**Hand-over after the visit: compact pumping system with its own vacuum chamber**

The customer runs a coating laboratory and changes samples many times a day. He wants a self-contained high-vacuum chamber and pumping system that rolls from room to room. We expect to build 30 a year.

**Samples and equipment**
- Samples measure up to 200 x 170 x 200 mm. Changing one takes no tools, and the high-vacuum pump keeps running meanwhile.
- Four sides need ports to JIS B 2290 VG150 for his own equipment: up to 25 kg in all, centre of mass up to 140 mm from the chamber's centre, standing up to 300 mm off a port and 235 mm across.
- One of these ports must be able to face up, sideways or down, while the loading side keeps facing the operator. One person does this by hand with at most 200 N. Let go at any angle, nothing may swing round.
- Chamber centre 900 to 1,100 mm above the floor.

**Vacuum**
- 0.01 Pa within ten minutes of closing; 0.001 Pa in the end.
- If the mains fail under high vacuum, neither air nor pump oil may get back into the chamber.

**Site**
- Parked and without his equipment: at most 700 mm wide, 950 deep, 1,350 high, and 250 kg.
- It rolls on level floors, then stands firm.
- Three-phase 200 V only. No cooling water, no compressed air. The building's exhaust connects by KF25.

**Our side**
We make vacuum pumps and chambers, with a machine shop and a sheet-metal shop. We have no injection moulds or press dies for this, and fitters build each machine singly.

The designer's answer:

**What the brief comes down to**

Coordinates: y runs rearward from the cabinet's front, z up from the floor; all sizes in mm.

- *Turning.* I take 29 kg of equipment rather than 25. At 140 off the axis this asks 29 x 9.81 x 0.14 = 40 N m.
- *Air.* The door's seal encloses about 255 x 215, so air presses the door on with 5.5 kN. Locks need only hold it until then.
- *Gas.* Chamber and duct hold about 23 litres.

**Decisions**

1. **The chamber turns about its pumping duct.** A cube has six faces. Four ports and a door leave one, which must both carry the chamber and pump it. Trunnions on two sides would cost two ports. Turning the pumps too would twist their hoses and add their weight to the unbalance. So the rear face carries a hollow journal of 90 bore, and the pumps stand still.

2. **One crossed roller bearing, 115 x 240 x 28.** The chamber, estimated at 66 kg, and its equipment overhang the bearing by 186: 95 x 9.81 x 0.186 = 173 N m. One such bearing takes that moment: its rollers see 932 + 2 x 173 / 0.178 = 2.9 kN, and catalogues rate this size at over 100 kN static; a pair of ball bearings would need length between them. Two O-rings on the journal keep the bearing's grease outside the vacuum, and the bearing's own seals keep it off the brake's pads.

3. **A brake that never lets go fully.** With a plunger alone, 40 N m would swing the chamber as soon as the plunger is pulled. Two laminate pads pinch a rim on the index disc at radii of 134 and 149. Eased, springs still press with 850 N: 0.25 x 850 x 0.283 = 60 N m, half above the 40. With 620 N it would be 44 N m, and a tenth over the load is too little on an assumed friction. So the plug sits deep enough to end the springs' easing after 160° of the knob's turn. Set, 1,175 N hold 83 N m. Pushing at the cube's side would take (60 + 40 + 6) / 0.16 = 660 N, so a loose bar fits sockets in the disc and puts the hand at 600: 106 / 0.6 = 177 N. The bearing's seals may add 200 x 0.6 - 106 = 14 N m before the hand needs 200 N. A plunger locates every 45°, and a pin in a groove ends the turn at 180°.

4. **An aluminium cube from solid.** It is 320 outside and 240 inside. The side walls are 40 thick, so the ports' M10 threads end well short of the vacuum. It weighs about 37 kg; the same shape in stainless steel would weigh 109, all overhung. A welded box would need its seal faces machined after welding anyway. The room is milled from the front, and a bolted plate reduces it to an opening of 235 x 195, which leaves a face for the door's seal.

5. **A lift-off door.** A hinged door would swing up or down by itself with the chamber on its side. This one weighs about 50 N, hangs on two stems held by ball catches, and locks by two quarter turns. Springs press it on until the air does. A dovetail groove keeps the seal in.

6. **A turbo pump under an elbow.** A rotary pump alone doesn't reach 0.001 Pa. The turbo's blades sweep 51 cm² between diameters of 62 and 102. At 51,000 rpm and an assumed capture share of 0.36, that gives 51 x 11.8 x 0.36 = 217 L/s. Straight behind the chamber, saddle, branches, valve and the 200-long turbo would reach past the cabinet's back. Under the elbow they stay over the cabinet, and the rotor's weight lies along its shaft. A fan cools it, as there is no water.

7. **A two-stage rotary vane pump in the cabinet.** Displacement is 214 cm³ a turn, x 1,400 = 300 L/min. Ideal roughing to 5 Pa takes 23 / 5 x ln(20,000) = 46 s. Pump and motor are 522 long, and only 520 lies between the posts across the cabinet, so they lie front to rear. Rubber mounts sink about 2, which puts their resonance at 11 Hz, under half the running speed of 23.

8. **Hand valves for process, spring valves for failure.** A butterfly valve of 100 bore shuts the turbo off while samples change. It is 40 thick; a gate valve needs a pocket beside its bore as wide as the bore. Two KF25 bellows valves select roughing or backing. When the pump stops, a solenoid valve shuts the backing line by its spring, and a second one vents the pump's inlet.

9. **A frame of slotted aluminium profile, 40 square.** At 30 a year a welded frame would need a jig and machined seats. The cabinet is 600 x 800 and ends at z 505. Equipment 300 high and 235 across sweeps a radius of 475 about z 1,000, and so passes 16 above the table's screws. Two uprights carry a stainless plate, 10 thick, from which the duct hangs with about 3.2 kN. At its screw holes that gives 1,600 x 88 / 983 = 143 MPa, and about 153 with the twist from hanging 34 behind the uprights; 304 yields at 205. A joggled stay holds the duct's rear end.

10. **Castors and feet.** On its feet the machine keeps the wheels 2 off the floor. Screwing the feet up by 8 lets it roll.

**Making**

- Profile: sawn, drilled, tapped.
- Covers, panels, brackets: laser or punch, and the brake where there are folds; powder-coated steel, bare galvanised steel or stainless.
- Chamber, front plate, door: milled 6061.
- Index disc, seal housing, flanges, valve bodies: 304, turned or milled. The duct is TIG-welded round a bought elbow.
- Turbo rotor: 7075, turned, then five-axis milled in one piece. Stator halves: 5052 sheet, with each blade bent up on its own, so no die for a whole ring is needed.
- Rotary pump: ground grey-iron stators and plates, C45 rotors, laminate vanes.
- Oil case: sand-cast A356, as it has fins and a deep room. Draft is 1°.
- Bought: motors, bearings, gauges, controllers, switchgear, solenoid valves, hoses, clamps, elbow, castors, seals.

**Assembly**

1. Lower frame, corner plates, feet, castors, tray; then the switchgear.
2. Rotary pump on its mounts, with the manifold.
3. Top frame, front panels, uprights, deck.
4. Welded duct with bearing; hang it, then fit the stay.
5. Main valve, turbo, angle valves, hoses, gauges. The turbo's spindle is balanced before its stators go in.
6. Plunger bar with caliper, index disc, chamber, brake. The plug is set to 60 N m and locked.
7. Port blanks, front plate, keepers, door.
8. Wiring, oil, leak test, covers.

**Check against the brief**

| Target | Verdict |
|---|---|
| 700 x 950 x 1,350 parked | Met: about 612 over the foot wheels, 848 from door handles to rear foot wheels, 1,184 over the top port's screws |
| 250 kg | Estimated at 200 to 220; to be weighed |
| Centre at 900 to 1,100 | Met: 1,000 |
| Sample 200 x 170 x 200 | Met: opening 235 x 195, room 240 cube |
| Four VG150 ports; equipment 300 x 235 | Met: size 150 on four sides; the sweep of 475 clears the table's screws by 16 |
| Port up, sideways, down; door to the front | Met by the top and the bottom port: 180° in steps of 45° |
| Stays put when let go | 60 against 40 N m worked out, with a sealed bearing to keep the pads dry; their friction is to be tested |
| At most 200 N by hand | 177 N worked out, without the drag of the bearing's seals; to be tested |
| 0.01 Pa in ten minutes, 0.001 Pa in the end | To be tested |
| Mains failure under high vacuum | Spring-closed valve fitted; to be tested |
| No tools; turbo runs during loading | Met: locks and valves turn by hand, and the main valve shuts the turbo off |
| Many changes a day | Not shown; door seal, locks and bellows must be cycled |
| Rolls, then stands firm | Firm: 200 N at the bar, 1,600 up, tip with 320 N m against 200 x 9.81 x 0.28 = 549. Rolling not shown: each castor must be rated for 275 / 3 = 92 kg |
| 200 V only, no water or air, KF25 exhaust | Met; a transformer feeds the 100 V gauges |
| 30 a year, no moulds or dies | Met, but for a casting pattern for the oil case and a small bending tool for the stators' blades |

**Weak spots still open**

- The turbo compresses hydrogen only about 300 times by estimate, where 1,000 is usual. This may limit the final pressure; if hydrogen keeps it above 0.001 Pa, the rotor needs more blade rows.
- If the mains fail during roughing, the hand valve stays open and the vent lets air into the chamber. The roughing line needs a spring-closed valve too, which isn't in the model yet.
- The isolation valve opens a few seconds after the pump starts; no pressure switch guards it. One must be added on the manifold, to keep it shut until the air is out.
- The brake's margin is a half, on an assumed friction; pad wear must be taken up and the drag checked yearly. It holds only with dry pads. The first test below decides.
- The turning bar needs free room of about 620 round the axis; the customer must be asked whether he has it.

**To do next**

The roughing line's spring-closed valve and the manifold's pressure switch must be added to the model below, and two tests also hold up its release:

1. With the plug set to 60 N m, measure the pull at the bar, then the brake's drag with worn pads, and again after long turning beside the greased bearing. Oily pads would let the chamber swing: at a friction of about 0.1 they drag 60 x 0.1 / 0.25 = 24 N m, so the bearing is bought with seals, and pads that have caught oil must be replaced.
2. The rotor's grip on its taper falls from 0.05 to an estimated 0.02 at full speed and 80 °C. A loose rotor can burst, so one has to be spun hot and over speed in a closed pit, and the casing proved to hold the pieces; a thicker casing would add weight and push the screws at its foot outward, as their heads clear it by only 1.5. The model's casing is 4 thick, which no sum or test yet shows to be enough.

design.py (build123d, millimetres) builds the pieces and their assembly, and ends with product, the parts list, where each made piece names the folder of its shop programs. Part 1 of 7:

FILE: design.py
"""Compact turbo-pumped cube vacuum chamber on a cabinet of slotted profile.

x runs from the middle to the right, y from the cabinet's front face to the rear, z from the floor up.
"""

import contextlib
import functools
import itertools
import math

from build123d import *


RIGHT, LEFT, AFT, FORE, UP, DOWN = (1, 0, 0), (-1, 0, 0), (0, 1, 0), (0, -1, 0), (0, 0, 1), (0, 0, -1)
SIDES = (-1, 1)
STAND, HANG = (Align.CENTER, Align.CENTER, Align.MIN), (Align.CENTER, Align.CENTER, Align.MAX)

# ---------------------------------------------------------------- standards
PITCH = {3: 0.5, 4: 0.7, 5: 0.8, 6: 1, 8: 1.25, 10: 1.5, 16: 2}
FINE_PITCH = 1.5
DOWEL_GRIP, REAM_STOCK = 0.02, 0.2  # a pressed dowel's hole is reamed under size; the drill leaves the stock
CLEAR = {3: 3.4, 4: 4.5, 5: 5.5, 6: 6.6, 8: 9, 10: 11}
COUNTERBORE = {3: 6, 5: 12, 10: 18}
CAP_HEAD = {3: (5.5, 2.5), 4: (7, 3), 5: (8.5, 4), 6: (10, 5), 8: (13, 6), 10: (16, 8)}  # across, key
BUTTON_HEAD = {3: (5.7, 2), 4: (7.6, 2.5), 5: (9.5, 3), 6: (10.5, 4), 8: (14, 5)}
LOCK_WASHER = {3: (3.1, 5.6, 1), 4: (4.1, 7, 1.2)}  # DIN 7980: inside, outside, thickness
NUT_M4 = (7, 3.2)  # across the flats, high
GROOVE = {1.5: (2.2, 1.1), 2: (2.7, 1.5), 2.5: (3.3, 1.9), 4: (5, 3)}  # face groove for each O-ring cord: width, depth
O_RINGS = {"Port O-ring": (175, 4), "Duct O-ring": (120, 4), "Journal O-ring": (104.4, 3.1), "Casing O-ring": (116, 2.5),
           "Column O-ring": (62, 2.5), "Cap O-ring": (52, 2.5), "Bonnet O-ring": (41, 2.5), "Viewport O-ring": (34, 2.5), "Seat O-ring": (25, 2.5),
           "Nipple O-ring": (29, 2), "Ballast O-ring": (8, 2), "Shaft O-ring": (8.5, 2), "Damping O-ring": (31.5, 1.5), "Socket O-ring": (11, 1.5),
           "Vent O-ring": (6, 2), "Gauge O-ring": (19, 2), "Stack O-ring": (105, 3)}  # inside, cord
KF = {16: (30, 17.2, 20, 16), 25: (40, 26.2, 28, 24)}  # ISO 2861: flange, recess, tube, bore
KF_SEAL = {16: 18, 25: 28}  # inside of the centering ring's O-ring
KF_RIM, KF_RECESS, KF_GAP, KF_SLOPE, KF_STUB = 3, 2.5, 3.9, math.tan(math.radians(15)), 30
JIS150_D, JIS150_CIRCLE, JIS150_GROOVE = 235, 210, 180  # JIS B 2290 size 150: outside, bolts, middle of the groove
JIS100_D, JIS100_CIRCLE, JIS100_GROOVE = 185, 160, 125  # JIS B 2290 size 100
JIS_T, JIS_BOLTS, JIS_START, JIS_HOLE = 12, 8, 22.5, 12

# ---------------------------------------------------------------- cabinet and stand
PROFILE, PROFILE_R, PROFILE_CORE, PROFILE_VOID, VOID_PITCH = 40, 3, 6.8, 6, 30
SLOT, SLOT_LIP, SLOT_DEEP, SLOT_ROOM, SLOT_FLOOR = 8.2, 4.5, 12.2, 20, 12
HALF = PROFILE / 2
KEY_HOLE, POST_THREAD, RAIL_THREAD, UPRIGHT_THREAD = 6, 14, 20, 22
CAB_W, CAB_D, CAB_LOW, CAB_TOP = 600, 800, 95, 505
POST_X, POST_YS = CAB_W / 2 - HALF, (HALF, CAB_D - HALF)
LOW_RAIL_Z, TOP_RAIL_Z = CAB_LOW + HALF, CAB_TOP - HALF
POST_L, SIDE_RAIL_L, CROSS_RAIL_L = CAB_TOP - CAB_LOW, CAB_D - 2 * PROFILE, CAB_W - 2 * PROFILE
MAST_X, MAST_Y, MAST_TOP, MAST_TIE_Z = 140, 468, 1062, 755  # the tall uprights
PROP_X, PROP_Y, PROP_TOP, PROP_TIE_Z = 80, POST_YS[1], 846, 685  # the short uprights at the rear
LOW_CROSS_YS, TOP_CROSS_YS = (210, 400, 590), (210, MAST_Y)
GUSSET, GUSSET_W, GUSSET_T, GUSSET_RIB, GUSSET_HOLE = 42, 36, 6, 3, 24
CORNER, CORNER_T, CORNER_SCREW = 125, 12, 85  # corner plate; its screws from the post's axis
SLEEVE_D, SLEEVE_TIP, SLEEVE_H, SLEEVE_FLOOR, SLEEVE_THREAD = 38, 33, 40, 6, 28
FOOT_THREAD = 16
FOOT_PAD, FOOT_WHEEL, FOOT_STUD = (36, 11), (52, 18, 27), 60  # across and high; across, from and to; top of the stud
CASTOR_IN, CASTOR_PLATE, CASTOR_HOLES = 70, 62, 48  # swivel axis from the post's axis
CASTOR_D, CASTOR_W, CASTOR_H, CASTOR_TRAIL = 60, 22, 81, 22

# ---------------------------------------------------------------- covers and panels
COVER_T, PANEL_T, STRIP_T, COVER_INSET, SHEET_R = 1.5, 2, 3, 5, 2
COVER_X = CAB_W / 2 - COVER_INSET
COVER_H, COVER_Z = POST_L - 2 * COVER_INSET, (CAB_LOW + CAB_TOP) / 2
TABLE_END_SCREW_X, TABLE_SCREW_YS, DECK_SCREW_YS = 155, (140, 345), (540, 715)
DECK_OPENING, DECK_OPENING_Y, DECK_EXHAUST_D = (320, 144), 642, 46
WALL_RAIL_SCREWS, WALL_POST_SCREWS = (-260, 0, 260), (-58, 58)  # from the middle of a side cover
VENT_D, VENT_PITCH, SIDE_VENT = 5, 10, (480, 200)
REAR_VENT, REAR_VENT_X, OIL_WINDOW = (160, 100), -110, (50, 180, 10)  # rear cover
GLAND_AT, GLAND_HOLE = (-235, 160), 20.5  # the mains cord comes up through the floor tray under the breaker
TRAY_D, TRAY_Z, TRAY_SCREW_YS = 718, CAB_LOW + PROFILE + PANEL_T, (100, 300, 500, 700)
PANEL_W, PANEL_H, PANEL_Z, PANEL_SCREW_ZS = 584, 160, 382, (325, 440)
RACK_W, RACK_H, RACK_Z, RACK_HOLES = 482.6, 159, 218.5, (465, 101.6)  # 19-inch rack panel
STRIP_W, STRIP_X = 70, 257

# instruments: x and z of the middle, width and height of the face, depth behind it
METERS = ((-82, 355, 48, 96, 115), (-27, 355, 48, 96, 115))
ION_UNIT, TURBO_UNIT = (75, 355, 100, 96, 235), (200, 371, 106, 128, 240)
BEZEL_T, BEZEL_SIDE, BEZEL_END, BEZEL_SCREW = 3, 3, 9, 4  # the face overlaps the case by SIDE and END
BREAKER_AT, BREAKER_FACE, BREAKER_CASE, BREAKER_SCREWS = (-193, 396), (64, 52), (75, 96, 60), ((-28, 34), (28, -34))
SWITCH_Z, SWITCH_X, SWITCH_PITCH, SWITCH_HOLE = 425, -92, 50, 22.3
SWITCH_XS = [SWITCH_X + k * SWITCH_PITCH for k in range(5)]  # lamp, three buttons, selector
SWITCH_BEZEL, SWITCH_HIGH, BUTTON_TRAVEL, SELECTOR_THROW, BREAKER_THROW = 29.5, 11, 4, 90, 40
METER_FRAME, METER_SCALE, METER_SCALE_AT, METER_KNOB_AT, METER_TRIM_AT = (20, 76), (8, 46), (-9, 0), (13, -19), (13, 27)
ION_DISPLAY_AT, ION_RANGE_AT, ION_START_AT, ION_KEYS_AT = (-18, 22), (20, 19), (-28, -22), ((0, -6), (0, -23), (17, -6), (33, -6), (33, -23))
TURBO_DISPLAY_AT, TURBO_START_AT, TURBO_KEYS_AT = (-3, 35), (13, -28), ((-34, -44), (-16, -20))
TURBO_LAMPS, TURBO_LAMP_PITCH, TURBO_LAMP_ROW, BREAKER_FLAG_AT = 5, 13, 5, (-21, 11)
TURBO_LAMPS_AT = [(TURBO_DISPLAY_AT[0] + (k - TURBO_LAMPS // 2) * TURBO_LAMP_PITCH, TURBO_LAMP_ROW) for k in range(TURBO_LAMPS)]

# switchgear on an upright plate behind the right cover
GEAR_X, GEAR_Y, GEAR_L, GEAR_H, GEAR_FOOT = 42, 535, 410, 246, 30
GEAR_FOOT_SCREWS, GEAR_FOOT_HOLE = (-185, 0, 185), -20
HOOD_X, HOOD_L, HOOD_W, HOOD_LEG, HOOD_TOP = 95, 170, 132, 18, GEAR_H + 2 * COVER_T
HOOD_SCREWS = ((80, 238), (168, 238))
DIN_AT, DIN_L, DIN_SCREWS, DIN_SEAT = (-70, 125), 262, 246, 2
WIREWAY_L, WIREWAY_X, WIREWAY_YS, RISER_L, RISER_X = 260, -66, (25, 225), 170, 77  # two level ducts, and an upright one
WIREWAY_W, WIREWAY_HS, WIREWAY_SLOT, WIREWAY_PITCH = 25, (60, 40), 10, 20
LID_T, LID_SKIRT, LID_BARB, LID_BARB_H = 1.2, 4, 0.5, 1.5
BOARD_AT, BOARD, BOARD_R, BOARD_HOLES, STANDOFF_H = (147, 125), (100, 80, 1.6), 2, (90, 70), 10
BOARD_SOCKETS = {  # use, x, y, angle, nets from pin 1 on
    "J1": ("supply", -43, -21, 90, ("24V", "GND")),
    "J2": ("panel", -19, 32, 0, ("+24V", "GND", "+24V", "PUMP", "READY", "TURBO", "LOW", "GAUGE", "RUN", "BACKING")),
    "J3": ("contactor", -43, -3, 90, ("COIL", "GND", "+24V", "RUN")),
    "J4": ("valves", -43, 17, 90, ("VENT", "GND", "BACKING", "DELAYED")),
    "J5": ("instruments", 22, 32, 0, ("RUN", "READY", "SPIN", "LOW", "EMIT1", "EMIT2", "START1", "START2")),
    "J6": ("fan", 43, 15, 90, ("SPIN", "GND"))}
TERMINALS, GEAR_GAP = 3, 4
RAIL_GEAR = {  # width, height, depth, nose, shoulder; poles below, above and for control wires
    "Control supply": (40, 125, 113, 110, 100, (3, 0, 2)), "Branch breaker": (35.6, 85, 68, 45, 44, (2, 2, 0)), "Contactor": (45, 58, 73, 35, 51, (3, 3, 4)),
    "Overload relay": (45, 76, 73, 40, 48, (3, 3, 2)), "Rail terminal": (6.2, 47.7, 42, 33, 31.5, (1, 1, 0)),
    "Rail end stop": (8, 44, 28, 16, 16, (0, 0, 0))}
POWER_LEVEL, POWER_PITCH, CONTROL_LEVEL, CONTROL_PITCH, ENTRY_DEEP = 27, 13, 14, 8, 4  # wire entries: height over the plate, and pitch
TRANSFORMER_AT, TRANSFORMER_HOLES = (150, 135), (90, 76)
EARTH_BAR_AT, EARTH_BAR, EARTH_BAR_SCREWS, EARTH_WAYS, EARTH_PITCH, EARTH_WASHER = (-120, 80), (90, 10, 12), 76, 8, 7, 14
EARTH_STUD_AT, GEAR_EARTH_AT, GEAR_BOND_AT, RING_T, TIE_MOUNT = (-150, 337), (-192, 50), (193, 195), 0.8, (20, 6)
REAR_ROW, REAR_SOCKET, REAR_PITCH = 26, 10, 7.5  # on the backs of the instruments
TURBO_PLUG, GAUGE_PLUG = (21, 20, 42, 17), (15, 18, 30, 12)  # angled plugs: across, to the elbow, on to the cable, thread
ION_PLUG, BNC_D = TURBO_PLUG, 9.6  # the same M17 shell with four pins, for filament and grid; the collector's socket, IEC 61169-8
COUPLING_L, COUPLING_PITCH = 8, 1  # M17 x 1 and M12 x 1 (IEC 61076-2-101) coupling rings

# ---------------------------------------------------------------- chamber and door
AXIS_Z, CUBE_Y, CUBE, CUBE_R = 1000, 210, 320, 10
ROOM, ROOM_R, PORT_D, LUG_PITCH, REAR_LUG_PITCH = 240, 20, 165, 244, 260
PORT_THREAD, LUG_THREAD, END_THREAD = 20, 16, 22  # depths
CUBE_FRONT, CUBE_BACK = CUBE_Y - CUBE / 2, CUBE_Y + CUBE / 2
FACE_T, FACE_SCREWS, FACE_SINK, OPENING = 24, 280, 12, (235, 195, 20)
DOOR_RING, FACE_RING = (255, 215, 30), (256, 256, 28)  # middle lines of the oblong and the square seal
DOVETAIL, DOVETAIL_ANGLE, DOVETAIL_ENTRY = 7, 60, 7.5  # the door's groove: floor, flanks, and the cutter's way in
DOOR_D, DOOR_T, DOOR_PULL, BEVEL = 352, 20, 200, 1
DOOR_BACK = CUBE_FRONT - FACE_T
DOOR_FRONT = DOOR_BACK - DOOR_T
HANDLE_X, HANDLE_PITCH, HANDLE_H, HANDLE_W, HANDLE_SEAT = 110, 150, 48, 26, 5
LOCK_Z, LOCK_HEAD, LOCK_HEAD_T, LOCK_BORE, LOCK_LIFT = 137, 40, 8, 10, 1.5
KEEPER_D, KEEPER_T, KEEPER_SUNK, KEEPER_WEB, KEEPER_CIRCLE, KEEPER_SINK = 36, 12, 2, 5, 27, 4  # bayonet keeper
LOCK_STEM, LOCK_PIN, LOCK_PIN_L, LOCK_FLATS, LOCK_SOCKET, LOCK_SINK = LOCK_BORE - 0.2, 4, 16, 8, 2.5, 3
LOCK_COLLAR, LOCK_COLLAR_T, LOCK_WELL, LOCK_WELL_DEEP = 16, 1.5, 16, 11.5  # the spring's well in the door
LOCK_SPRING_D, LOCK_SPRING_WIRE, LOCK_SPRING_L = 15, 1.6, LOCK_WELL_DEEP + LOCK_LIFT
KEEPER_SWEEP, KEEPER_STOP, RAMP_RUN, RAMP_ANGLE = LOCK_PIN_L / 2 + 2, LOCK_PIN / 2 + 0.05, 2.9, 20
LOCK_PIN_DEEP = DOOR_T + KEEPER_SUNK + KEEPER_WEB + LOCK_PIN / 2
CATCH_THREAD, CATCH_L, CATCH_BALL, CATCH_STROKE = 5, 12, 3, 0.9  # ball plunger
CATCH_ANGLE, CATCH_DEEP, CATCH_NECK, CATCH_PLAY = 135, 3.5, 8.2, 1  # its ball snaps into a neck of the stem, so that the unlocked door stays hung
SIGHT_D, GLASS_D, GLASS_T, GLASS_GROOVE, CUSHION_T = 30, 42, 6, 36.5, 1.5
RETAINER_D, RETAINER_T, RETAINER_CIRCLE, RETAINER_SINK, GLASS_ROOM = 58, 11, 50, 3, GLASS_T + 0.8 * CUSHION_T

# ---------------------------------------------------------------- rotation unit and duct
RING_BORE, RING_D, RING_B, RING_PITCH, RING_ROLLER = 115, 240, 28, 178, 11.2  # crossed roller bearing
RING_BOLTS, RING_INNER_CIRCLE, RING_OUTER_CIRCLE, RING_SINK = 12, 139, 217, 8.6
INDEX_D, INDEX_T, INDEX_SEAT, INDEX_STEP, TURN_RANGE = 318, 24, 12, 45, 180
RIM_D, RIM_BORE, RIM_END, INDEX_LINE = 298, 268, 63, 52  # plunger and brake work on a rim, a hand's thickness behind the cube's corners
JOURNAL_D, JOURNAL_BORE, JOURNAL_END, INDEX_PILOT = 104.9, 90, 63, 3
INDEX_HOLE, INDEX_HOLE_DEEP, STOP_PIN_DEEP = 6.1, 8, 12
HOUSING_T, HOUSING_NECK, ROTARY_SEALS = 24, 14, (5, 14)  # two shaft seals
HOUSING_Y = CUBE_BACK + INDEX_SEAT + RING_B
PLUNGER_THREAD, PLUNGER_L, PLUNGER_TRAVEL = 12, 20, 6  # plunger on the left
STOP_PIN, STOP_PIN_L, STOP_ANGLE = 8, 20, 5  # a pin in the plunger's bar ends the turn
STOP_TRACK, STOP_GROOVE = (RIM_D + RIM_BORE) / 2, (10, 6)  # it runs in a groove of the rim's end, under the bar: width, depth
BAR_NOSE, BAR_THROAT, BAR_BACK = INDEX_T + 3, RIM_END + 2, MAST_Y - HALF - CUBE_BACK  # from the cube's rear face
BAR_HOOK, BAR_JAW, BAR_LEG_T, BAR_LEG_H, BAR_LEG_Y, BAR_SCREWS = 108, 153, 10, 70, -11, 50
BAR_SEAT, BAR_TOP = MAST_X + HALF + BAR_LEG_T, 28
# The brake's caliper floats, so that both pads pinch the rim alike. Set, the springs give 1175 N and hold 83 N m. Eased, they rest on the plug
# and keep 850 N and 60 N m, half more than the full payload's 40: the chamber never falls, and is turned against this drag with the turning bar.
BRAKE_ANGLE, BRAKE_BORE, BRAKE_THREAD, BRAKE_STUD, BRAKE_TURN = -22, 18.5, 10, 30, 160
CALIPER_W, CALIPER_ENDS, CALIPER_JAWS, CALIPER_FRONT, CALIPER_BACK = 28, (122, 186), (131, 152), 39, BAR_BACK - 1
GUIDES, GUIDE_THREAD = ((115, 71), (166, 33)), (5, 11)  # its two shoulder screws: radius and z; thread and depth
EAR_T, EAR_W, GUIDE_SLOT, CALIPER_FLOAT, CALIPER_R = 15.8, 16, 6.2, 1.5, 2
PAD_D, PAD_POCKET, PAD_L, THRUST_T = 18.3, 4, 9, 3
BRAKE_SPRINGS, BRAKE_SPRING, BRAKE_SPRING_H = 8, (9.2, 18, 1), 1.12  # disc springs in series, 1.4 high when free
PAD_FLOOR, BRAKE_STACK = CALIPER_JAWS[0] - PAD_POCKET, RIM_D / 2 + PAD_L + THRUST_T
BRAKE_TIP, BRAKE_EASE = BRAKE_STACK + BRAKE_SPRINGS * BRAKE_SPRING_H + THRUST_T, PITCH[BRAKE_THREAD] * BRAKE_TURN / 360
PLUG_THREAD, PLUG_TAPPED, PLUG_L, PLUG_FLATS, PLUG_NUT = 20, 15, 28, (17, 6), (30, 10)  # the plug sets the least drag and takes up wear
TOMMY_D, TOMMY_L, TOMMY_THREAD, TOMMY_BALL, TOMMY_AT = 16, 450, (10, 16), (40, 37, 19), (-144, 500)  # the turning bar hangs behind an upright
TOMMY_SOCKETS, TOMMY_SOCKET = 4, (16.5, 30)  # for it, in the index disc's edge
STAR_D, STAR_H, STAR_HUB, STAR_LOBES, STAR_INSERT, STAR_DOME = 50, 34, (18, 17), 7, (11, 19), 45  # DIN 6336
BOND_SCREW, BOND_ANGLES = (4, 8), (25, 75)  # the chamber's earth lead: thread and depth; its ends on rim and seal housing
DUCT_D, DUCT_BORE, ELBOW_R, TURBO_Y = 114.3, 108.3, 101.6, 625  # pipe 100A, short-radius elbow
ELBOW_Y, ELBOW_Z = TURBO_Y - ELBOW_R, AXIS_Z - ELBOW_R
DUCT_Y = HOUSING_Y + HOUSING_T + HOUSING_NECK
BRANCH_FACE, BRANCH_BEND, PIRANI_BEND = 82, 45, 15  # flange from the centre line; degrees up the bend
HANGER_T, HANGER_W = 10, 68
SADDLE_Y, SADDLE, SADDLE_SCREWS = 502, (130, 42, 16), 104
STAY_T, STAY_R, STAY_W, STAY_NOSE, STAY_RISER = 6, 9, 110, 686, 733

# ---------------------------------------------------------------- valves
TURBO_TOP = 838
MAIN_BORE, MAIN_FLAT, MAIN_SHAFT, MAIN_FLATS, MAIN_REACH = 100, 90, 12, 8, 62  # butterfly valve
MAIN_LOW, MAIN_HIGH = 25, 15  # from the shaft to the body's faces
MAIN_Z = TURBO_TOP + MAIN_LOW
FLANGE_Z = MAIN_Z + MAIN_HIGH
MAIN_SEAL_Z, MAIN_SHAFT_SEALS, MAIN_SCREWS, MAIN_DISC_T, MAIN_LEAD_IN = 9, (72, 80), 50, 12, 13.6
MAIN_CONE, MAIN_SEAT = 10, (6, 12)  # the seat is a cone, square to the line from the shaft to the ring: degrees, from and to
MAIN_RELIEF, MAIN_FLARE = 105, 2  # the bore widens under the seat, where the ring swings out
DISC_ROOT, DISC_CORD, DISC_MOUTH, DISC_SPLIT = 94.4, 3.9, 3.7, 13  # the stretched cord is captive behind the groove's mouth, fills 83% and is squeezed 15%
DISC_LIP, RING_LIP = 100.2, 98.8  # both lips pass the seat at 0.6
DISC_BOSS, DISC_CIRCLE, DISC_TOP, DISC_DOWEL = 64, 76, MAIN_FLATS / 2 + MAIN_DISC_T, (5, 12)
FORK, FORK_SCREWS, FORK_NECK, FORK_PLAY = (36, 16, 2), 28, 9, 0.05  # a fork on the body lies in a neck of the shaft, and takes its thrust
LEVER_W, LEVER_T, LEVER_X, LEVER_HUB, LEVER_PIN_R, LEVER_PIN_ANGLE, MAIN_RANGE = 20, 6, 95, 56, 18, 225, 90
LEVER_KNEE, LEVER_R, LEVER_CRANK, LEVER_ARM = 40, 9, 20, 135  # the arm is cranked outward, and swings behind the roughing line
LEVER_PLAY, LEVER_SCREW = 0.6, (5, 14)  # of the stop pin in its slot; thread and depth in the shaft's end
LEVER_BALL = (25, 22.5, 12)  # across, high, and the depth of its thread
VALVE_SQ, VALVE_FACE, VALVE_LOW, VALVE_SEAT, VALVE_TOP, VALVE_ROOM = 52, 50, -24, -13, 30, 36  # KF25 angle valve
VALVE_GROOVE, VALVE_SCREWS, VALVE_STROKE = 43.5, 40, 12
VALVE_TURN = 360 * VALVE_STROKE / FINE_PITCH
POPPET_D, POPPET_T, POPPET_RECESS, GUIDE_T, BONNET_T, BONNET_H = 34, 6, (30, GROOVE[2.5][1]), 4, 11, 30
SEAT_CONE, SEAT_CONE_T, SEAT_SCREW = (20, 25.6), 1.8, (3, 7.5)  # the seat ring's retainer leaves a mouth of 2.2 for the cord of 2.5
BELLOWS = (14, 26, VALVE_TOP - VALVE_SEAT - POPPET_T)  # inside, outside, length with the valve shut
SPINDLE_D, SPINDLE_BORE, SPINDLE_FLAT, SPINDLE_Z, SPINDLE_THREAD, SPINDLE_L = 12, 5, 4.5, 35, 30, 36.5
SPINDLE_COLLAR, SPINDLE_RELIEF = (15, 2), (9.7, 4.5)  # across, and up to
BONNET_WELL = (SPINDLE_COLLAR[0] + 1, SPINDLE_Z + SPINDLE_COLLAR[1] + VALVE_STROKE - VALVE_TOP - GUIDE_T)
CLIP_Z, STEM_FLATS = SPINDLE_Z + SPINDLE_L + 0.05, 8
KNOB_D, KNOB_SKIRT, KNOB_CROWN, KNOB_FLUTES, KNOB_SCREW_Z, KNOB_BORE, KNOB_BORE_DEEP = 38, 16, 11, 12, 3.5, 10, 9
FLUTE_D, FLUTE_CIRCLE, SKIRT_BORE = 8, KNOB_D + 5, 25
VENT_SEAT, VENT_TOP, VENT_TURN = 14, 27, 720  # chamber vent valve
NIPPLE_THREAD, NIPPLE_IN, NIPPLE_TAPPED, NIPPLE_OUT, NIPPLE_GROOVE = 26, 10, 12.5, 16, 31  # screwed KF25 port
NIPPLE_BORE, NIPPLE_COLLAR, NIPPLE_COLLAR_T, NIPPLE_FLATS, NIPPLE_RELIEF = 20, 42, 5, 38, 2.5
GAUGE_THREAD, GAUGE_GROOVE, GAUGE_BORE, GAUGE_COLLAR, GAUGE_FLATS = 16, 21, 10, 32, 27  # screwed KF16 port
NIPPLES = {25: (NIPPLE_THREAD, NIPPLE_GROOVE, NIPPLE_BORE, NIPPLE_COLLAR, NIPPLE_FLATS), 16: (GAUGE_THREAD, GAUGE_GROOVE, GAUGE_BORE, GAUGE_COLLAR, GAUGE_FLATS)}

# ---------------------------------------------------------------- turbo pump: z from its inlet flange
CASING_D, CASING_BORE, CASING_INLET, CASING_END = 120, 112, 100, -92
CASING_RING, CASING_RING_T, CASING_CIRCLE, CASING_SCREWS, CASING_GROOVE = 140, 8, 130, 8, 118.5
BASE_D, BASE_NECK, BASE_SHOULDER, BASE_END, BASE_FLAT, OUTLET_Z = 130, 106, -118, -176, 56, -156
TURBO_VENT = (-12, -61, -158)
GAUGE_ANGLE, GAUGE_FLAT, GAUGE_DEEP = 150, 61, 27  # the fore-line gauge reads the turbo's own exhaust room
SCREEN_T, SCREEN_HOLE, SCREEN_PITCH, SCREEN_Z = 0.5, 2.5, 3, -29.5  # no screw of the machine passes the screen
SCREEN_BORE, SNAP_WIRE, SNAP_GAP = 105, 3.2, 32  # it lies in the inlet under a snap ring DIN 7993
STAGE, ROW_H, ROW_GAP, STAGES = 11, 5, 1, 5
STATOR_T, STATOR_BLADES, STATOR_ANGLE, STATOR_SPOKE, STATOR_SLIT = 0.5, 36, 30, 1.2, 0.6  # sheet, with a blade bent up from each spoke
STATOR_HEEL, STATOR_K = (STATOR_SPOKE + STATOR_SLIT) / 2, 0.38  # where a blade's bend begins; its neutral fibre
STATOR_BEND = math.radians(STATOR_ANGLE) * (1 + STATOR_K) * STATOR_T
SPACER_H = STAGE - STATOR_T
STACK_TOP, STACK_GAP = -35, 2.3  # a cord of 3 in this gap clamps the stators with about 1.4 kN, and takes up their tolerances
CASING_LEDGE = STACK_TOP + STACK_GAP
STACK_END = STACK_TOP - (STAGES - 1) * STAGE
ROTOR_TOP = STACK_TOP - ROW_GAP
DRUM_TOP = ROTOR_TOP - STAGES * STAGE
BLADES, BLADE_ROOT, BLADE_TIP, BLADE_T, HUB_D, SPACER_BORE = 28, 31, 51, 0.8, 54, 104
ROW_ANGLES = (40, 32, 25, 25, 25)  # open at the inlet; the three compression rows overlap
HUB_RECESS, PULLER_CIRCLE, PULLER_THREAD = 36, 29, (5, 8)  # room for the rotor's nut; a puller screws into its floor
TRIM_CIRCLE, TRIM_HOLES, TRIM_THREAD = 46, 8, (3, 6)  # these and the puller's holes are the two planes in which the built pump is balanced
GRIND_RELIEF, SEAT_LEAD_IN = (1.5, 0.2), 0.7  # of a ground seat: undercut at its shoulder, cone at its free end
DRUM_D, DRUM_WALL, DRUM_WEB, DRUM_H = 84, 3, 6, 42
TAPER_D, TAPER_L, TAPER, TAPER_GRIP = 14, 14, 0.1, 0.05  # the nut draws the rotor 0.5 up a taper of 1:10, which keeps 0.02 at full speed and 80 C
ROTOR_SLEEVE, ROTOR_WASHER, ROTOR_NUT = (15.04, 20), (10.5, 23, 2.5), (16, 10)  # a spring washer holds the hub against a sleeve on the upper bearing
TAPER_Z, TAPER_TIP = DRUM_TOP - DRUM_WEB, TAPER_D - TAPER * TAPER_L
HUB_FLOOR, ARBOR_THREAD = TAPER_Z + TAPER_L, (10, 16)
DRAG_D, DRAG_GAP, DRAG_H, DRAG_STARTS, DRAG_LEAD, DRAG_GROOVE = 96, 0.3, 40, 6, 48, (5, 3)  # a drag stage on each side of the drum
DRAG_BORE, INNER_D = DRUM_D + 2 * DRAG_GAP, DRUM_D - 2 * (DRUM_WALL + DRAG_GAP)
INNER_BORE, INNER_SPIGOT, INNER_RELIEF, INNER_H, INNER_Z, EXHAUST_ROOM = 64, 5, 7, 32, -143, 72
BLUNT_D, BLUNT_DEEP, BLUNT_CIRCLES = 16, 2, (77, 85)  # a cutter takes the thin ends off the ridges of the outer and the inner sleeve
COLUMN_D, COLUMN_TOP, COLUMN_END, CAP_T, COLUMN_CIRCLE, COLUMN_GROOVE, CAP_GROOVE = 56, -103, -194, 6, 92, 64.5, 54.5
KEEP_D, KEEP_T, KEEP_CIRCLE, SHOULDER_D = 52, 2, 43, 27  # cover of the upper bearing
SOCKET_FLAT, SOCKET_Z, SOCKET_FLANGE, SOCKET_SCREWS, SOCKET_GROOVE, LEAD_HOLE = 50, -185, (35, 17, 4), 27, 13.2, 9
VENT_HOLE, VENT_GROOVE, VENT_SCREWS, VENT_BLOCK = 3, 8.7, 22, 20
BALL_BORE, BALL_D, BALL_B, BALL_SIZE, BALL_SPLIT, BEARING_ZS = 15, 32, 9, 4.8, 20.4, (-112, -184)  # two hybrid bearings, size 6002
BALL_SEAT, BALL_FLOAT = BALL_D + 0.15, 0.1  # each outer ring floats in two O-rings, which damp the rotor through its two slow criticals
DAMPER_D, DAMPER_W, DAMPER_ZS = 34.5, 2.1, (2.5, 6.5)
CAP_BOSS, CAP_EARTH = 37, (4, 7.5)  # the motor's leads pass round the boss; thread and depth of the earth screw
WAVE_WASHER, WAVE_H, WAVES, SHIM = (26.4, 31.6, 0.4), 1.6, 3, (25, 31.8, 0.5)  # 3 high when free: 50 N on the bearings, 40 to 60 over the tolerances
PRELOAD_GAP, CAP_SUMP = WAVE_H + SHIM[2], (24, 1.5)  # under the lower bearing: room for the wave washer on its shim, and a recess
COIL_D, COIL_H, COIL_TOP, MAGNET_D, MAGNET_BORE = 46, 36, -125, 26, 18
FAN, FAN_T, FAN_HOLES, FAN_HUB, FAN_FLANGE, GUARD_T, FAN_Y, FAN_Z = 92, 25, 82.5, 37, 4, 1.6, 72, -148
BRACKET_W, BRACKET_FOOT, BRACKET_OPENING = 96, 50, 84
TURBO_END = COLUMN_END - CAP_T

# ---------------------------------------------------------------- rotary pump: seen from the rear, z from the motor's flange
PUMP_AT = (-150, 445, 243)
PUMP_TOP, PUMP_FOOT, PUMP_WAIST, PUMP_WEB, PUMP_L, PUMP_FLANGE_T = 114, -93, 124, 56, 105, 15
PUMP_OUTLINE = ((62, PUMP_FOOT), (88, -30), (88, 80), (78, PUMP_TOP))
CASE_OUTSIDE, CASE_INSIDE = ((55, -80), (75, -22), (75, 80), (69, 100)), ((51.5, -75), (70, -21), (70, 79), (65, 95))
CASE_FINS = ((88, 58), (88, 38), (88, 18), (88, -2), (88, -22), (80, -42), (72, -62))  # reach, height
CASE_L, CASE_END_T, CASE_FLANGE_T, CASE_FIN_T, CASE_DRAFT, GASKET_T, GASKET_GAP = 177, 8, 12, 10, 1, 1, 0.8
CASE_PAD, CASE_TUNNEL = ((70, 119.5), (20, 119.5), (20, 100)), ((65, 104), (27, 104), (27, 95))
CASE_FILLET, CASE_TIP_R, CASE_ROOT_R = 3.5, 1.5, 2
CASE_BOSS, CASE_BOSS_T = (76, 56, 6), 2.5  # raised field on the end wall, between sight glass and drain
CASE_SCREWS = ((-82, 74), (82, 74), (0, 107), (-48, -87), (48, -87))
INLET_Z, EXHAUST_X, EXHAUST_Z, FILLER_Z, OIL_LEVEL, DRAIN_Y = 77, 45, 109, 150, 59, -60
MOTOR_D, MOTOR_L, MOTOR_SPIGOT, MOTOR_CIRCLE, MOTOR_SHAFT, MOTOR_WALL = 156, 237, 80, 100, 19, 12  # IEC 80 B14
COUPLING_D, COUPLING_HUB, COUPLING_GAP, COUPLING_Z, DRIVE_D = 40, 25, 16, 15, 14
HUB_SCREW, HUB_ACCESS, COUPLING_TURN = (5, 8), 8, -90  # a set screw bears on each key; the pump hub's is reached through the housing
LIP_SEAL, SEAL_LEAD_IN, OIL_ROOM, PUMP_JOURNAL, COUPLING_ROOM, SPIGOT_DEEP = (35, 7), 2.5, (26, 15), 20, COUPLING_D + 8, 4
SEAL_MOUTH = (35.5, 1)  # a wider step leads the lip seal in square
CELL_D, ECCENTRIC, FRONT_T, FIRST_L, MIDDLE_T, SECOND_L, END_T = 80, 8, 12, 72, 24, 24, 14
ROTOR_D, RUN = CELL_D - 2 * ECCENTRIC, 0.04  # RUN: oil-sealed running clearance
CELL_TOP, CELL_SIDE = 50, 52
CELL_OUTLINE = ((40, -60), (CELL_SIDE, -25), (CELL_SIDE, 46), (48, CELL_TOP))
CELL_SCREWS, CELL_DOWELS = ((-42, 40), (42, 40), (-34, -48), (34, -48)), ((-46, -ECCENTRIC), (46, -ECCENTRIC))
CELL_DOWEL, CELL_DOWEL_DEEP, FRONT_DOWEL_L, MIDDLE_DOWEL_L, END_DOWEL_L = 6, 7, 24, 35, 12
CELL_PRESSED, CELL_SLIDING = CELL_DOWEL - 0.015, CELL_DOWEL + 0.02  # the dowels' holes: P7 in the plates, F8 in housing and stators
TANG, TANG_END, KEY_SEAT = 6, 14, (20, 4.98, 3)  # the tang couples the rotors; keyway 5 P9
GALLERY_X, GALLERY_Y, GALLERY_D, INLET_BORE, CROSS_PLUG = 26, 29, 16, (20, 78), (10, 12)
FIRST_GALLERIES, SECOND_GALLERIES, MIDDLE_GALLERY = (35, 25), (12, 0), 17  # depths: inlet and transfer
REED_PORT, REED_HOLE, REED_SCREW, REED_BACK, REED_W, REED_T = 20, (8, 28), -14, 12, 14, 0.3
REED_STOP_T, REED_STOP_R, REED_STOP_ARC = 1.5, 160, 12  # the reed rolls up along this curve
BAFFLE_L, BAFFLE_H, BAFFLE_T, BAFFLE_SCREW = 88, 26, 1, -32
BAFFLE_FOOT, BAFFLE_RISER, BAFFLE_EDGE = -40, -23, 60  # across the pump
JET_THREAD, JET_L, JET_DEEP, JET_BORE = 6, 6, 9, 0.8  # meters the oil that seals both stages
OIL_FEED_Y, OIL_FEEDS = -40, (1.5, 2.5)  # from the jet's drilling into the first and the second stage
OIL_WAY_Y, WAY_DEEP, WAY_D = -67, 12, 4  # small passages in the housing: oil to bearing and lip seal, ballast air
BALLAST_AT, BALLAST_D, BALLAST_PORT_X, BALLAST_PORT_DEEP = (45, 4), 6, 36, 2
BALLAST_THREAD, BALLAST_IN, BALLAST_TAPPED, BALLAST_RELIEF, BALLAST_WELL = 8, 10, 12.5, (6.2, 2.5), (6.8, 23)
BALLAST_NECK, BALLAST_SEAT, BALLAST_TURN = (14, 4), (12.2, GROOVE[2][1]), 720
BALLAST_BORE, BALLAST_JET, BALLAST_LIFT = 3.6, 1.5, PITCH[BALLAST_THREAD] * BALLAST_TURN / 360  # the jet lets in 20 l/min
RETAIN_SHOULDER, RETAIN_HEAD, RETAIN_NECK, RETAIN_THREAD = (6, 16), (10, 4.5), (3.86, 2.4), (5, 9.5)  # shoulder screw ISO 7379: across, and long
BALLAST_HEAD = (20, RETAIN_SHOULDER[1] - BALLAST_LIFT)  # across, and up to
CHECK_BALL, CHECK_SPRING_D, CHECK_SPRING_WIRE = 6, 5.5, 0.35
CHECK_BALL_DEEP = BALLAST_IN + math.sqrt(CHECK_BALL ** 2 - BALLAST_BORE ** 2) / 2
CHECK_SPRING_L = BALLAST_WELL[1] - CHECK_BALL_DEEP - math.sqrt(CHECK_BALL ** 2 - (CHECK_SPRING_D - 2 * CHECK_SPRING_WIRE) ** 2) / 2
SIGHT_THREAD, SIGHT_PANE, SIGHT_PANE_Z = 20, (20, 4), 4
EYE_THREAD, EYE_Z = (8, 15), 10
VANE_T, VANE_L, VANE_POCKET, FIRST_SPRINGS, SECOND_SPRINGS = 8, 28, 12, (18, 54), (12,)
VANE_PLAY, FIRST_END_PLAY, SECOND_END_PLAY = 0.1, 0.2, 0.12  # off the vanes' thickness and lengths, since warm laminate outgrows iron
VANE_X = math.sqrt(((CELL_D - VANE_T) / 2) ** 2 - ECCENTRIC ** 2)  # centre of the round tip, with the slot level
SPRING_POCKET, SPRING_D, SPRING_WIRE, SPRING_L = 5, 4.6, 0.5, 2 * (VANE_X - VANE_L + VANE_POCKET)
FIRST_Z = PUMP_L + FRONT_T
MIDDLE_Z = FIRST_Z + FIRST_L
SECOND_Z = MIDDLE_Z + MIDDLE_T
END_Z = SECOND_Z + SECOND_L
SKID, SKID_T, SKID_Z, SKID_SCREWS, SKID_SOLE, SKID_JOGGLE = (230, 320), 5, 50, (70, 56), 126, 30  # its sides are joggled up over the mounts
MOUNTS, MOUNT_D, MOUNT_H, MOUNT_STUD = (200, 290), 20, 20, 18  # the pump sinks 2 on them: 11 Hz, under half its speed
SKID_RISE = TRAY_Z + MOUNT_H + SKID_T - PUMP_AT[2] - PUMP_FOOT

# ---------------------------------------------------------------- fore-vacuum lines
ROUGH_X = -(BRANCH_FACE + KF_GAP + VALVE_FACE)  # roughing line on the left
ROUGH_Y = ELBOW_Y + ELBOW_R * math.cos(math.radians(BRANCH_BEND))
ROUGH_Z = ELBOW_Z + ELBOW_R * math.sin(math.radians(BRANCH_BEND))
BACK_X, BACK_Z = BASE_FLAT + NIPPLE_OUT + KF_GAP + VALVE_FACE, TURBO_TOP + OUTLET_Z
MANIFOLD_SQ, MANIFOLD_FRONT, MANIFOLD_TAIL, MANIFOLD_BRANCH, STUB_SOCKET = 36, 26, 22, 22, 4
MANIFOLD_FACE = MANIFOLD_SQ / 2 - STUB_SOCKET + KF_STUB
PORTS_Z = PUMP_AT[2] + PUMP_TOP + NIPPLE_OUT
MANIFOLD_Y, MANIFOLD_Z = PUMP_AT[1] + INLET_Z, PORTS_Z + KF_GAP + MANIFOLD_FACE
HOSE_CREST, HOSE_WAVE, HOSE_WALL, HOSE_CUFF, HOSE_BEND = 32, 7, 0.35, 17, 80
ROUGH_HOSE_L = ROUGH_Z - VALVE_FACE - MANIFOLD_Z - MANIFOLD_FACE - 2 * KF_GAP
BACK_HOSE_DROP = BACK_Z - VALVE_FACE - KF_GAP - MANIFOLD_Z
ISOLATOR_L, ISOLATOR_SQ, ISOLATOR_COIL = 100, 44, (42, 80)  # shuts the backing line by its spring when the rotary pump stops
BACK_HOSE_RUN = BACK_X - ROUGH_X - MANIFOLD_FACE - ISOLATOR_L - 2 * KF_GAP
SPOOL_L, TRAP_D, TRAP_BAND, TRAP_H, TRAP_NECK = 145, 100, 120, 130, 22


# ================================================================ features
def at(point, way=UP, across=None):
    """A place whose z points along way, and its x along across."""
    return Plane(point, x_dir=across or (AFT if way[0] else RIGHT), z_dir=way).location


def circle_of(d, count, start=0):
    return [Rot(0, 0, start + k * 360 / count) * Pos(d / 2, 0) for k in range(count)]


def corners_of(width, height):
    return [Pos(i * width / 2, j * height / 2) for i in SIDES for j in SIDES]


def pair_of(pitch):
    return [Pos(side * pitch / 2, 0) for side in SIDES]


FLIP = Rot(180, 0, 0)
JIS150_BOLTS, JIS100_BOLTS = circle_of(JIS150_CIRCLE, JIS_BOLTS, JIS_START), circle_of(JIS100_CIRCLE, JIS_BOLTS, JIS_START)


def half_section(*points):
    """The sketch of a turned piece, from (radius, z) points."""
    with BuildSketch(Plane.XZ) as sketch:
        Polygon(*points, align=None)
    return sketch.sketch


def both_sides(half):
    """A closed outline from its right half."""
    return [*half, *[(-x, y) for x, y in reversed(half)]]


def rod(d, low, high, mode=Mode.ADD):
    with Locations((0, 0, low)):
        Cylinder(d / 2, high - low, align=STAND, mode=mode)


def bore(d, depth):
    """A blind hole from each current place along its -z."""
    Cylinder(d / 2, depth, align=HANG, mode=Mode.SUBTRACT)


def tapped(d, depth, pitch=None):
    """A blind thread, with the core hole running on below it."""
    pitch = pitch or PITCH[d]
    bore(d, depth)
    bore(round(d - pitch, 1), depth + 2 * pitch)


def reamed(d, depth):
    """A blind reamed hole, with the drilled one running on below it."""
    bore(d, depth)
    bore(round(d - REAM_STOCK, 1), depth + 1)


def face_groove(middle, cord, plane):
    """An O-ring groove in the face that the plane lies on."""
    width, depth = GROOVE[cord]
    with BuildSketch(plane) as track:
        Circle((middle + width) / 2)
        Circle((middle - width) / 2, mode=Mode.SUBTRACT)
    extrude(track.sketch, amount=-depth, mode=Mode.SUBTRACT)


def hexagon(flats, low, high, mode=Mode.ADD):
    with BuildSketch(Plane.XY.offset(low)) as sketch:
        RegularPolygon(flats / 2, 6, major_radius=False)
    extrude(sketch.sketch, amount=high - low, mode=mode)


def kf_profile(size, length, bore_d=None):
    """A KF flange with its face on z = 0 and its tube up to length."""
    outside, recess, tube, clear = (d / 2 for d in KF[size])
    clear = bore_d / 2 if bore_d is not None else clear
    return [(clear, KF_RECESS), (recess, KF_RECESS), (recess, 0), (outside, 0), (outside, KF_RIM),
            (tube, KF_RIM + KF_SLOPE * (outside - tube)), (tube, length), (clear, length)]


def staggered(width, height, pitch, x=0):
    """Centres of a field of holes at 60 degrees."""
    rise = pitch * math.sin(math.radians(60))
    columns, rows = int(width / pitch), int(height / rise / 2)
    return [(x + (i - (columns - j % 2) / 2) * pitch, j * rise) for j in range(-rows, rows + 1) for i in range(columns + 1 - j % 2)]


def perforated(sketch, centres, d):
    face = sketch.face()
    return Face(face.outer_wire(), [*face.inner_wires(), *[Wire.make_circle(d / 2, Plane((x, y, 0))) for x, y in centres]])


def angle_section(plane, corner, legs, thickness):
    """A sheet bent square at a radius of its thickness: outer corner, and signed lengths of the two legs."""
    (u, v), (a, b) = corner, legs
    du, dv = math.copysign(thickness, a), math.copysign(thickness, b)
    with BuildSketch(plane) as sketch:
        with BuildLine():
            FilletPolyline((u + a, v), (u, v), (u, v + b), radius=2 * thickness)
            FilletPolyline((u + a, v + dv), (u + du, v + dv), (u + du, v + b), radius=thickness)
            Line((u + a, v), (u + a, v + dv))
            Line((u, v + b), (u + du, v + b))
        make_face()
    return sketch.sketch


# ================================================================ frame
@functools.cache
def profile_section():
    """Aluminium profile 40 x 40 with four slots of 8."""
    lip, floor = HALF - SLOT_LIP, HALF - SLOT_DEEP
    slot = both_sides([(SLOT_FLOOR / 2, floor), (SLOT_ROOM / 2, floor + (SLOT_ROOM - SLOT_FLOOR) / 2), (SLOT_ROOM / 2, lip), (SLOT / 2, lip), (SLOT / 2, HALF)])
    with BuildSketch() as sketch:
        RectangleRounded(PROFILE, PROFILE, PROFILE_R)
        with PolarLocations(0, 4):
            Polygon(*slot, align=None, mode=Mode.SUBTRACT)
        with GridLocations(VOID_PITCH, VOID_PITCH, 2, 2):
            Rectangle(PROFILE_VOID, PROFILE_VOID, mode=Mode.SUBTRACT)
        Circle(PROFILE_CORE / 2, mode=Mode.SUBTRACT)
    return sketch.sketch


def make_post():
    with BuildPart() as post:
        extrude(profile_section(), amount=POST_L)
        with Locations(*[at((0, 0, z), way) for z in (HALF, POST_L - HALF) for way in (RIGHT, AFT)]):
            Cylinder(KEY_HOLE / 2, PROFILE, mode=Mode.SUBTRACT)  # the key reaches the rails' screws through these
        with Locations(FLIP):
            bore(8, POST_THREAD)
    return post.part


def side_rail(cross_ys):
    with BuildPart() as rail:
        extrude(profile_section(), amount=SIDE_RAIL_L)
        with Locations(*[at((0, 0, y - PROFILE), RIGHT) for y in cross_ys]):
            Cylinder(KEY_HOLE / 2, PROFILE, mode=Mode.SUBTRACT)  # key holes for the cross rails' screws
        with Locations(FLIP, Pos(0, 0, SIDE_RAIL_L)):
            bore(8, RAIL_THREAD)
    return rail.part


def make_lower_side_rail():
    return side_rail(LOW_CROSS_YS)


def make_upper_side_rail():
    return side_rail(TOP_CROSS_YS)


def make_cross_rail():
    with BuildPart() as rail:
        extrude(profile_section(), amount=CROSS_RAIL_L)
        with Locations(FLIP, Pos(0, 0, CROSS_RAIL_L)):
            bore(8, RAIL_THREAD)
    return rail.part


def upright(top):
    with BuildPart() as bar:
        extrude(profile_section(), amount=top - CAB_TOP)
        with Locations((0, 0, top - CAB_TOP)):
            bore(8, UPRIGHT_THREAD)
    return bar.part


def make_main_upright():
    return upright(MAST_TOP)


def make_rear_upright():
    return upright(PROP_TOP)


def make_main_tie():
    with BuildPart() as tie:
        extrude(profile_section(), amount=2 * MAST_X - PROFILE)
    return tie.part


def make_rear_tie():
    with BuildPart() as tie:
        extrude(profile_section(), amount=2 * PROP_X - PROFILE)
    return tie.part


def make_corner_plate():
    """The post's axis is the origin; the rails run along +x and +y."""
    with BuildPart() as plate:
        with BuildSketch():
            with Locations((CORNER / 2 - HALF, CORNER / 2 - HALF)):
                RectangleRounded(CORNER, CORNER, 6)
        extrude(amount=-CORNER_T)
        Hole(CLEAR[8] / 2)
        with Locations((CORNER_SCREW, 0), (0, CORNER_SCREW)):
            Hole(CLEAR[6] / 2)
        with Locations((CASTOR_IN, CASTOR_IN)), GridLocations(CASTOR_HOLES, CASTOR_HOLES, 2, 2):
            Hole(6 / 2)
    return plate.part


def make_foot_sleeve():
    with BuildPart() as sleeve:
        revolve(half_section((0, 0), (SLEEVE_D / 2, 0), (SLEEVE_D / 2, SLEEVE_H / 3), (SLEEVE_TIP / 2, SLEEVE_H), (0, SLEEVE_H)), Axis.Z)
        Hole(CLEAR[8] / 2)
        with Locations((0, 0, SLEEVE_H)):
            bore(FOOT_THREAD - PITCH[FOOT_THREAD], SLEEVE_H - SLEEVE_FLOOR)
            bore(FOOT_THREAD, SLEEVE_THREAD)
    return sleeve.part


# ================================================================ covers and panels
TABLE_FIXINGS = [*[at((side * TABLE_END_SCREW_X, HALF, 0)) for side in SIDES],
                 *[at((side * POST_X, y, 0), UP, AFT) for side in SIDES for y in TABLE_SCREW_YS]]
DECK_FIXINGS = [at((side * POST_X, y, 0), UP, AFT) for side in SIDES for y in DECK_SCREW_YS]

TRAY_FIXINGS = [at((side * POST_X, y, 0), UP, AFT) for side in SIDES for y in TRAY_SCREW_YS]
SIDE_FIXINGS = [*[Pos(x, z - COVER_Z) for x in WALL_RAIL_SCREWS for z in (LOW_RAIL_Z, TOP_RAIL_Z)],
                *[at((y - CAB_D / 2, z, 0), UP, AFT) for y in POST_YS for z in WALL_POST_SCREWS]]
REAR_FIXINGS = [*[Pos(0, z - COVER_Z) for z in (LOW_RAIL_Z, TOP_RAIL_Z)],
                *[at((side * POST_X, z, 0), UP, AFT) for side in SIDES for z in WALL_POST_SCREWS]]
EXHAUST_AT = (PUMP_AT[0] - EXHAUST_X, PUMP_AT[1] + PUMP_L + GASKET_GAP + EXHAUST_Z)
SKID_AT, OIL_WINDOW_AT = (PUMP_AT[0], PUMP_AT[1] + SKID_Z), (-PUMP_AT[0], PUMP_AT[2] - COVER_Z)


def make_table_cover():
    front, back = COVER_INSET, MAST_Y - HALF - 0.5
    with BuildPart() as cover:
        with BuildSketch():
            with Locations((0, (front + back) / 2)):
                RectangleRounded(2 * COVER_X, back - front, SHEET_R)
            with Locations(*TABLE_FIXINGS):
                Circle(CLEAR[4] / 2, mode=Mode.SUBTRACT)
        extrude(amount=COVER_T)
    return cover.part


def make_deck_cover():
    front, back = MAST_Y + HALF + 0.5, PROP_Y - HALF - 0.5
    with BuildPart() as cover:
        with BuildSketch():
            with Locations((0, (front + back) / 2)):
                RectangleRounded(2 * COVER_X, back - front, SHEET_R)
            with Locations((0, DECK_OPENING_Y)):
                RectangleRounded(*DECK_OPENING, 5, mode=Mode.SUBTRACT)
            with Locations(EXHAUST_AT):
                Circle(DECK_EXHAUST_D / 2, mode=Mode.SUBTRACT)
            with Locations(*DECK_FIXINGS):
                Circle(CLEAR[4] / 2, mode=Mode.SUBTRACT)
        extrude(amount=COVER_T)
    return cover.part


def make_side_cover():
    with BuildPart() as cover:
        with BuildSketch(mode=Mode.PRIVATE) as blank:
            RectangleRounded(CAB_D - 2 * COVER_INSET, COVER_H, SHEET_R)
            with Locations(*SIDE_FIXINGS):
                Circle(CLEAR[4] / 2, mode=Mode.SUBTRACT)
        extrude(perforated(blank.sketch, staggered(*SIDE_VENT, VENT_PITCH), VENT_D), amount=COVER_T)
    return cover.part


def make_rear_cover():
    with BuildPart() as cover:
        with BuildSketch(mode=Mode.PRIVATE) as blank:
            RectangleRounded(2 * COVER_X, COVER_H, SHEET_R)
            with Locations(*REAR_FIXINGS):
                Circle(CLEAR[4] / 2, mode=Mode.SUBTRACT)
            with Locations(OIL_WINDOW_AT):
                RectangleRounded(*OIL_WINDOW, mode=Mode.SUBTRACT)  # shows the oil level and frees the drain
        extrude(perforated(blank.sketch, staggered(*REAR_VENT, VENT_PITCH, REAR_VENT_X), VENT_D), amount=COVER_T)
    return cover.part


def make_floor_tray():
    with BuildPart() as tray:
        with BuildSketch():
            with Locations((0, CAB_D / 2)):
                RectangleRounded(2 * COVER_X, TRAY_D, SHEET_R)
            with Locations(*TRAY_FIXINGS):
                Circle(CLEAR[4] / 2, mode=Mode.SUBTRACT)
            with Locations(SKID_AT), GridLocations(*MOUNTS, 2, 2):
                Circle(CLEAR[6] / 2, mode=Mode.SUBTRACT)
            with Locations(TRANSFORMER_AT), GridLocations(*TRANSFORMER_HOLES, 2, 2):
                Circle(4 / 2, mode=Mode.SUBTRACT)
            with Locations(*[(GEAR_X + GEAR_FOOT_HOLE, GEAR_Y + y) for y in GEAR_FOOT_SCREWS]):
                Circle(4 / 2, mode=Mode.SUBTRACT)
            with Locations(EARTH_BAR_AT), Locations(*pair_of(EARTH_BAR_SCREWS)):
                Circle(4 / 2, mode=Mode.SUBTRACT)
            with Locations(GLAND_AT):
                Circle(GLAND_HOLE / 2, mode=Mode.SUBTRACT)
        extrude(amount=PANEL_T)
    return tray.part


def bezel_screws(height):
    return [Pos(0, side * (height / 2 - BEZEL_SCREW)) for side in SIDES]


def make_instrument_panel():
    with BuildPart() as panel:
        with BuildSketch():
            RectangleRounded(PANEL_W, PANEL_H, SHEET_R)
            with Locations(*[(side * POST_X, z - PANEL_Z) for side in SIDES for z in PANEL_SCREW_ZS]):
                Circle(CLEAR[4] / 2, mode=Mode.SUBTRACT)
            with Locations(*[(x, SWITCH_Z - PANEL_Z) for x in SWITCH_XS]):
                Circle(SWITCH_HOLE / 2, mode=Mode.SUBTRACT)
            with Locations((EARTH_STUD_AT[0], EARTH_STUD_AT[1] - PANEL_Z)):
                Circle(4 / 2, mode=Mode.SUBTRACT)
            with Locations((BREAKER_AT[0], BREAKER_AT[1] - PANEL_Z)):
                Rectangle(BREAKER_FACE[0] + 1, BREAKER_FACE[1] + 1, mode=Mode.SUBTRACT)
                with Locations(*BREAKER_SCREWS):
                    Circle(CLEAR[4] / 2, mode=Mode.SUBTRACT)
            for x, z, width, height, _ in (*METERS, ION_UNIT, TURBO_UNIT):
                with Locations((x, z - PANEL_Z)):
                    Rectangle(width - 2 * BEZEL_SIDE + 1, height - 2 * BEZEL_END + 1, mode=Mode.SUBTRACT)
                    with Locations(*bezel_screws(height)):
                        Circle(3 / 2, mode=Mode.SUBTRACT)
        extrude(amount=-PANEL_T)
    return panel.part


def make_blank_panel():
    with BuildPart() as panel:
        with BuildSketch():
            RectangleRounded(RACK_W, RACK_H, SHEET_R)
            with GridLocations(*RACK_HOLES, 2, 2):
                Circle(CLEAR[5] / 2, mode=Mode.SUBTRACT)
        extrude(amount=PANEL_T)
    return panel.part
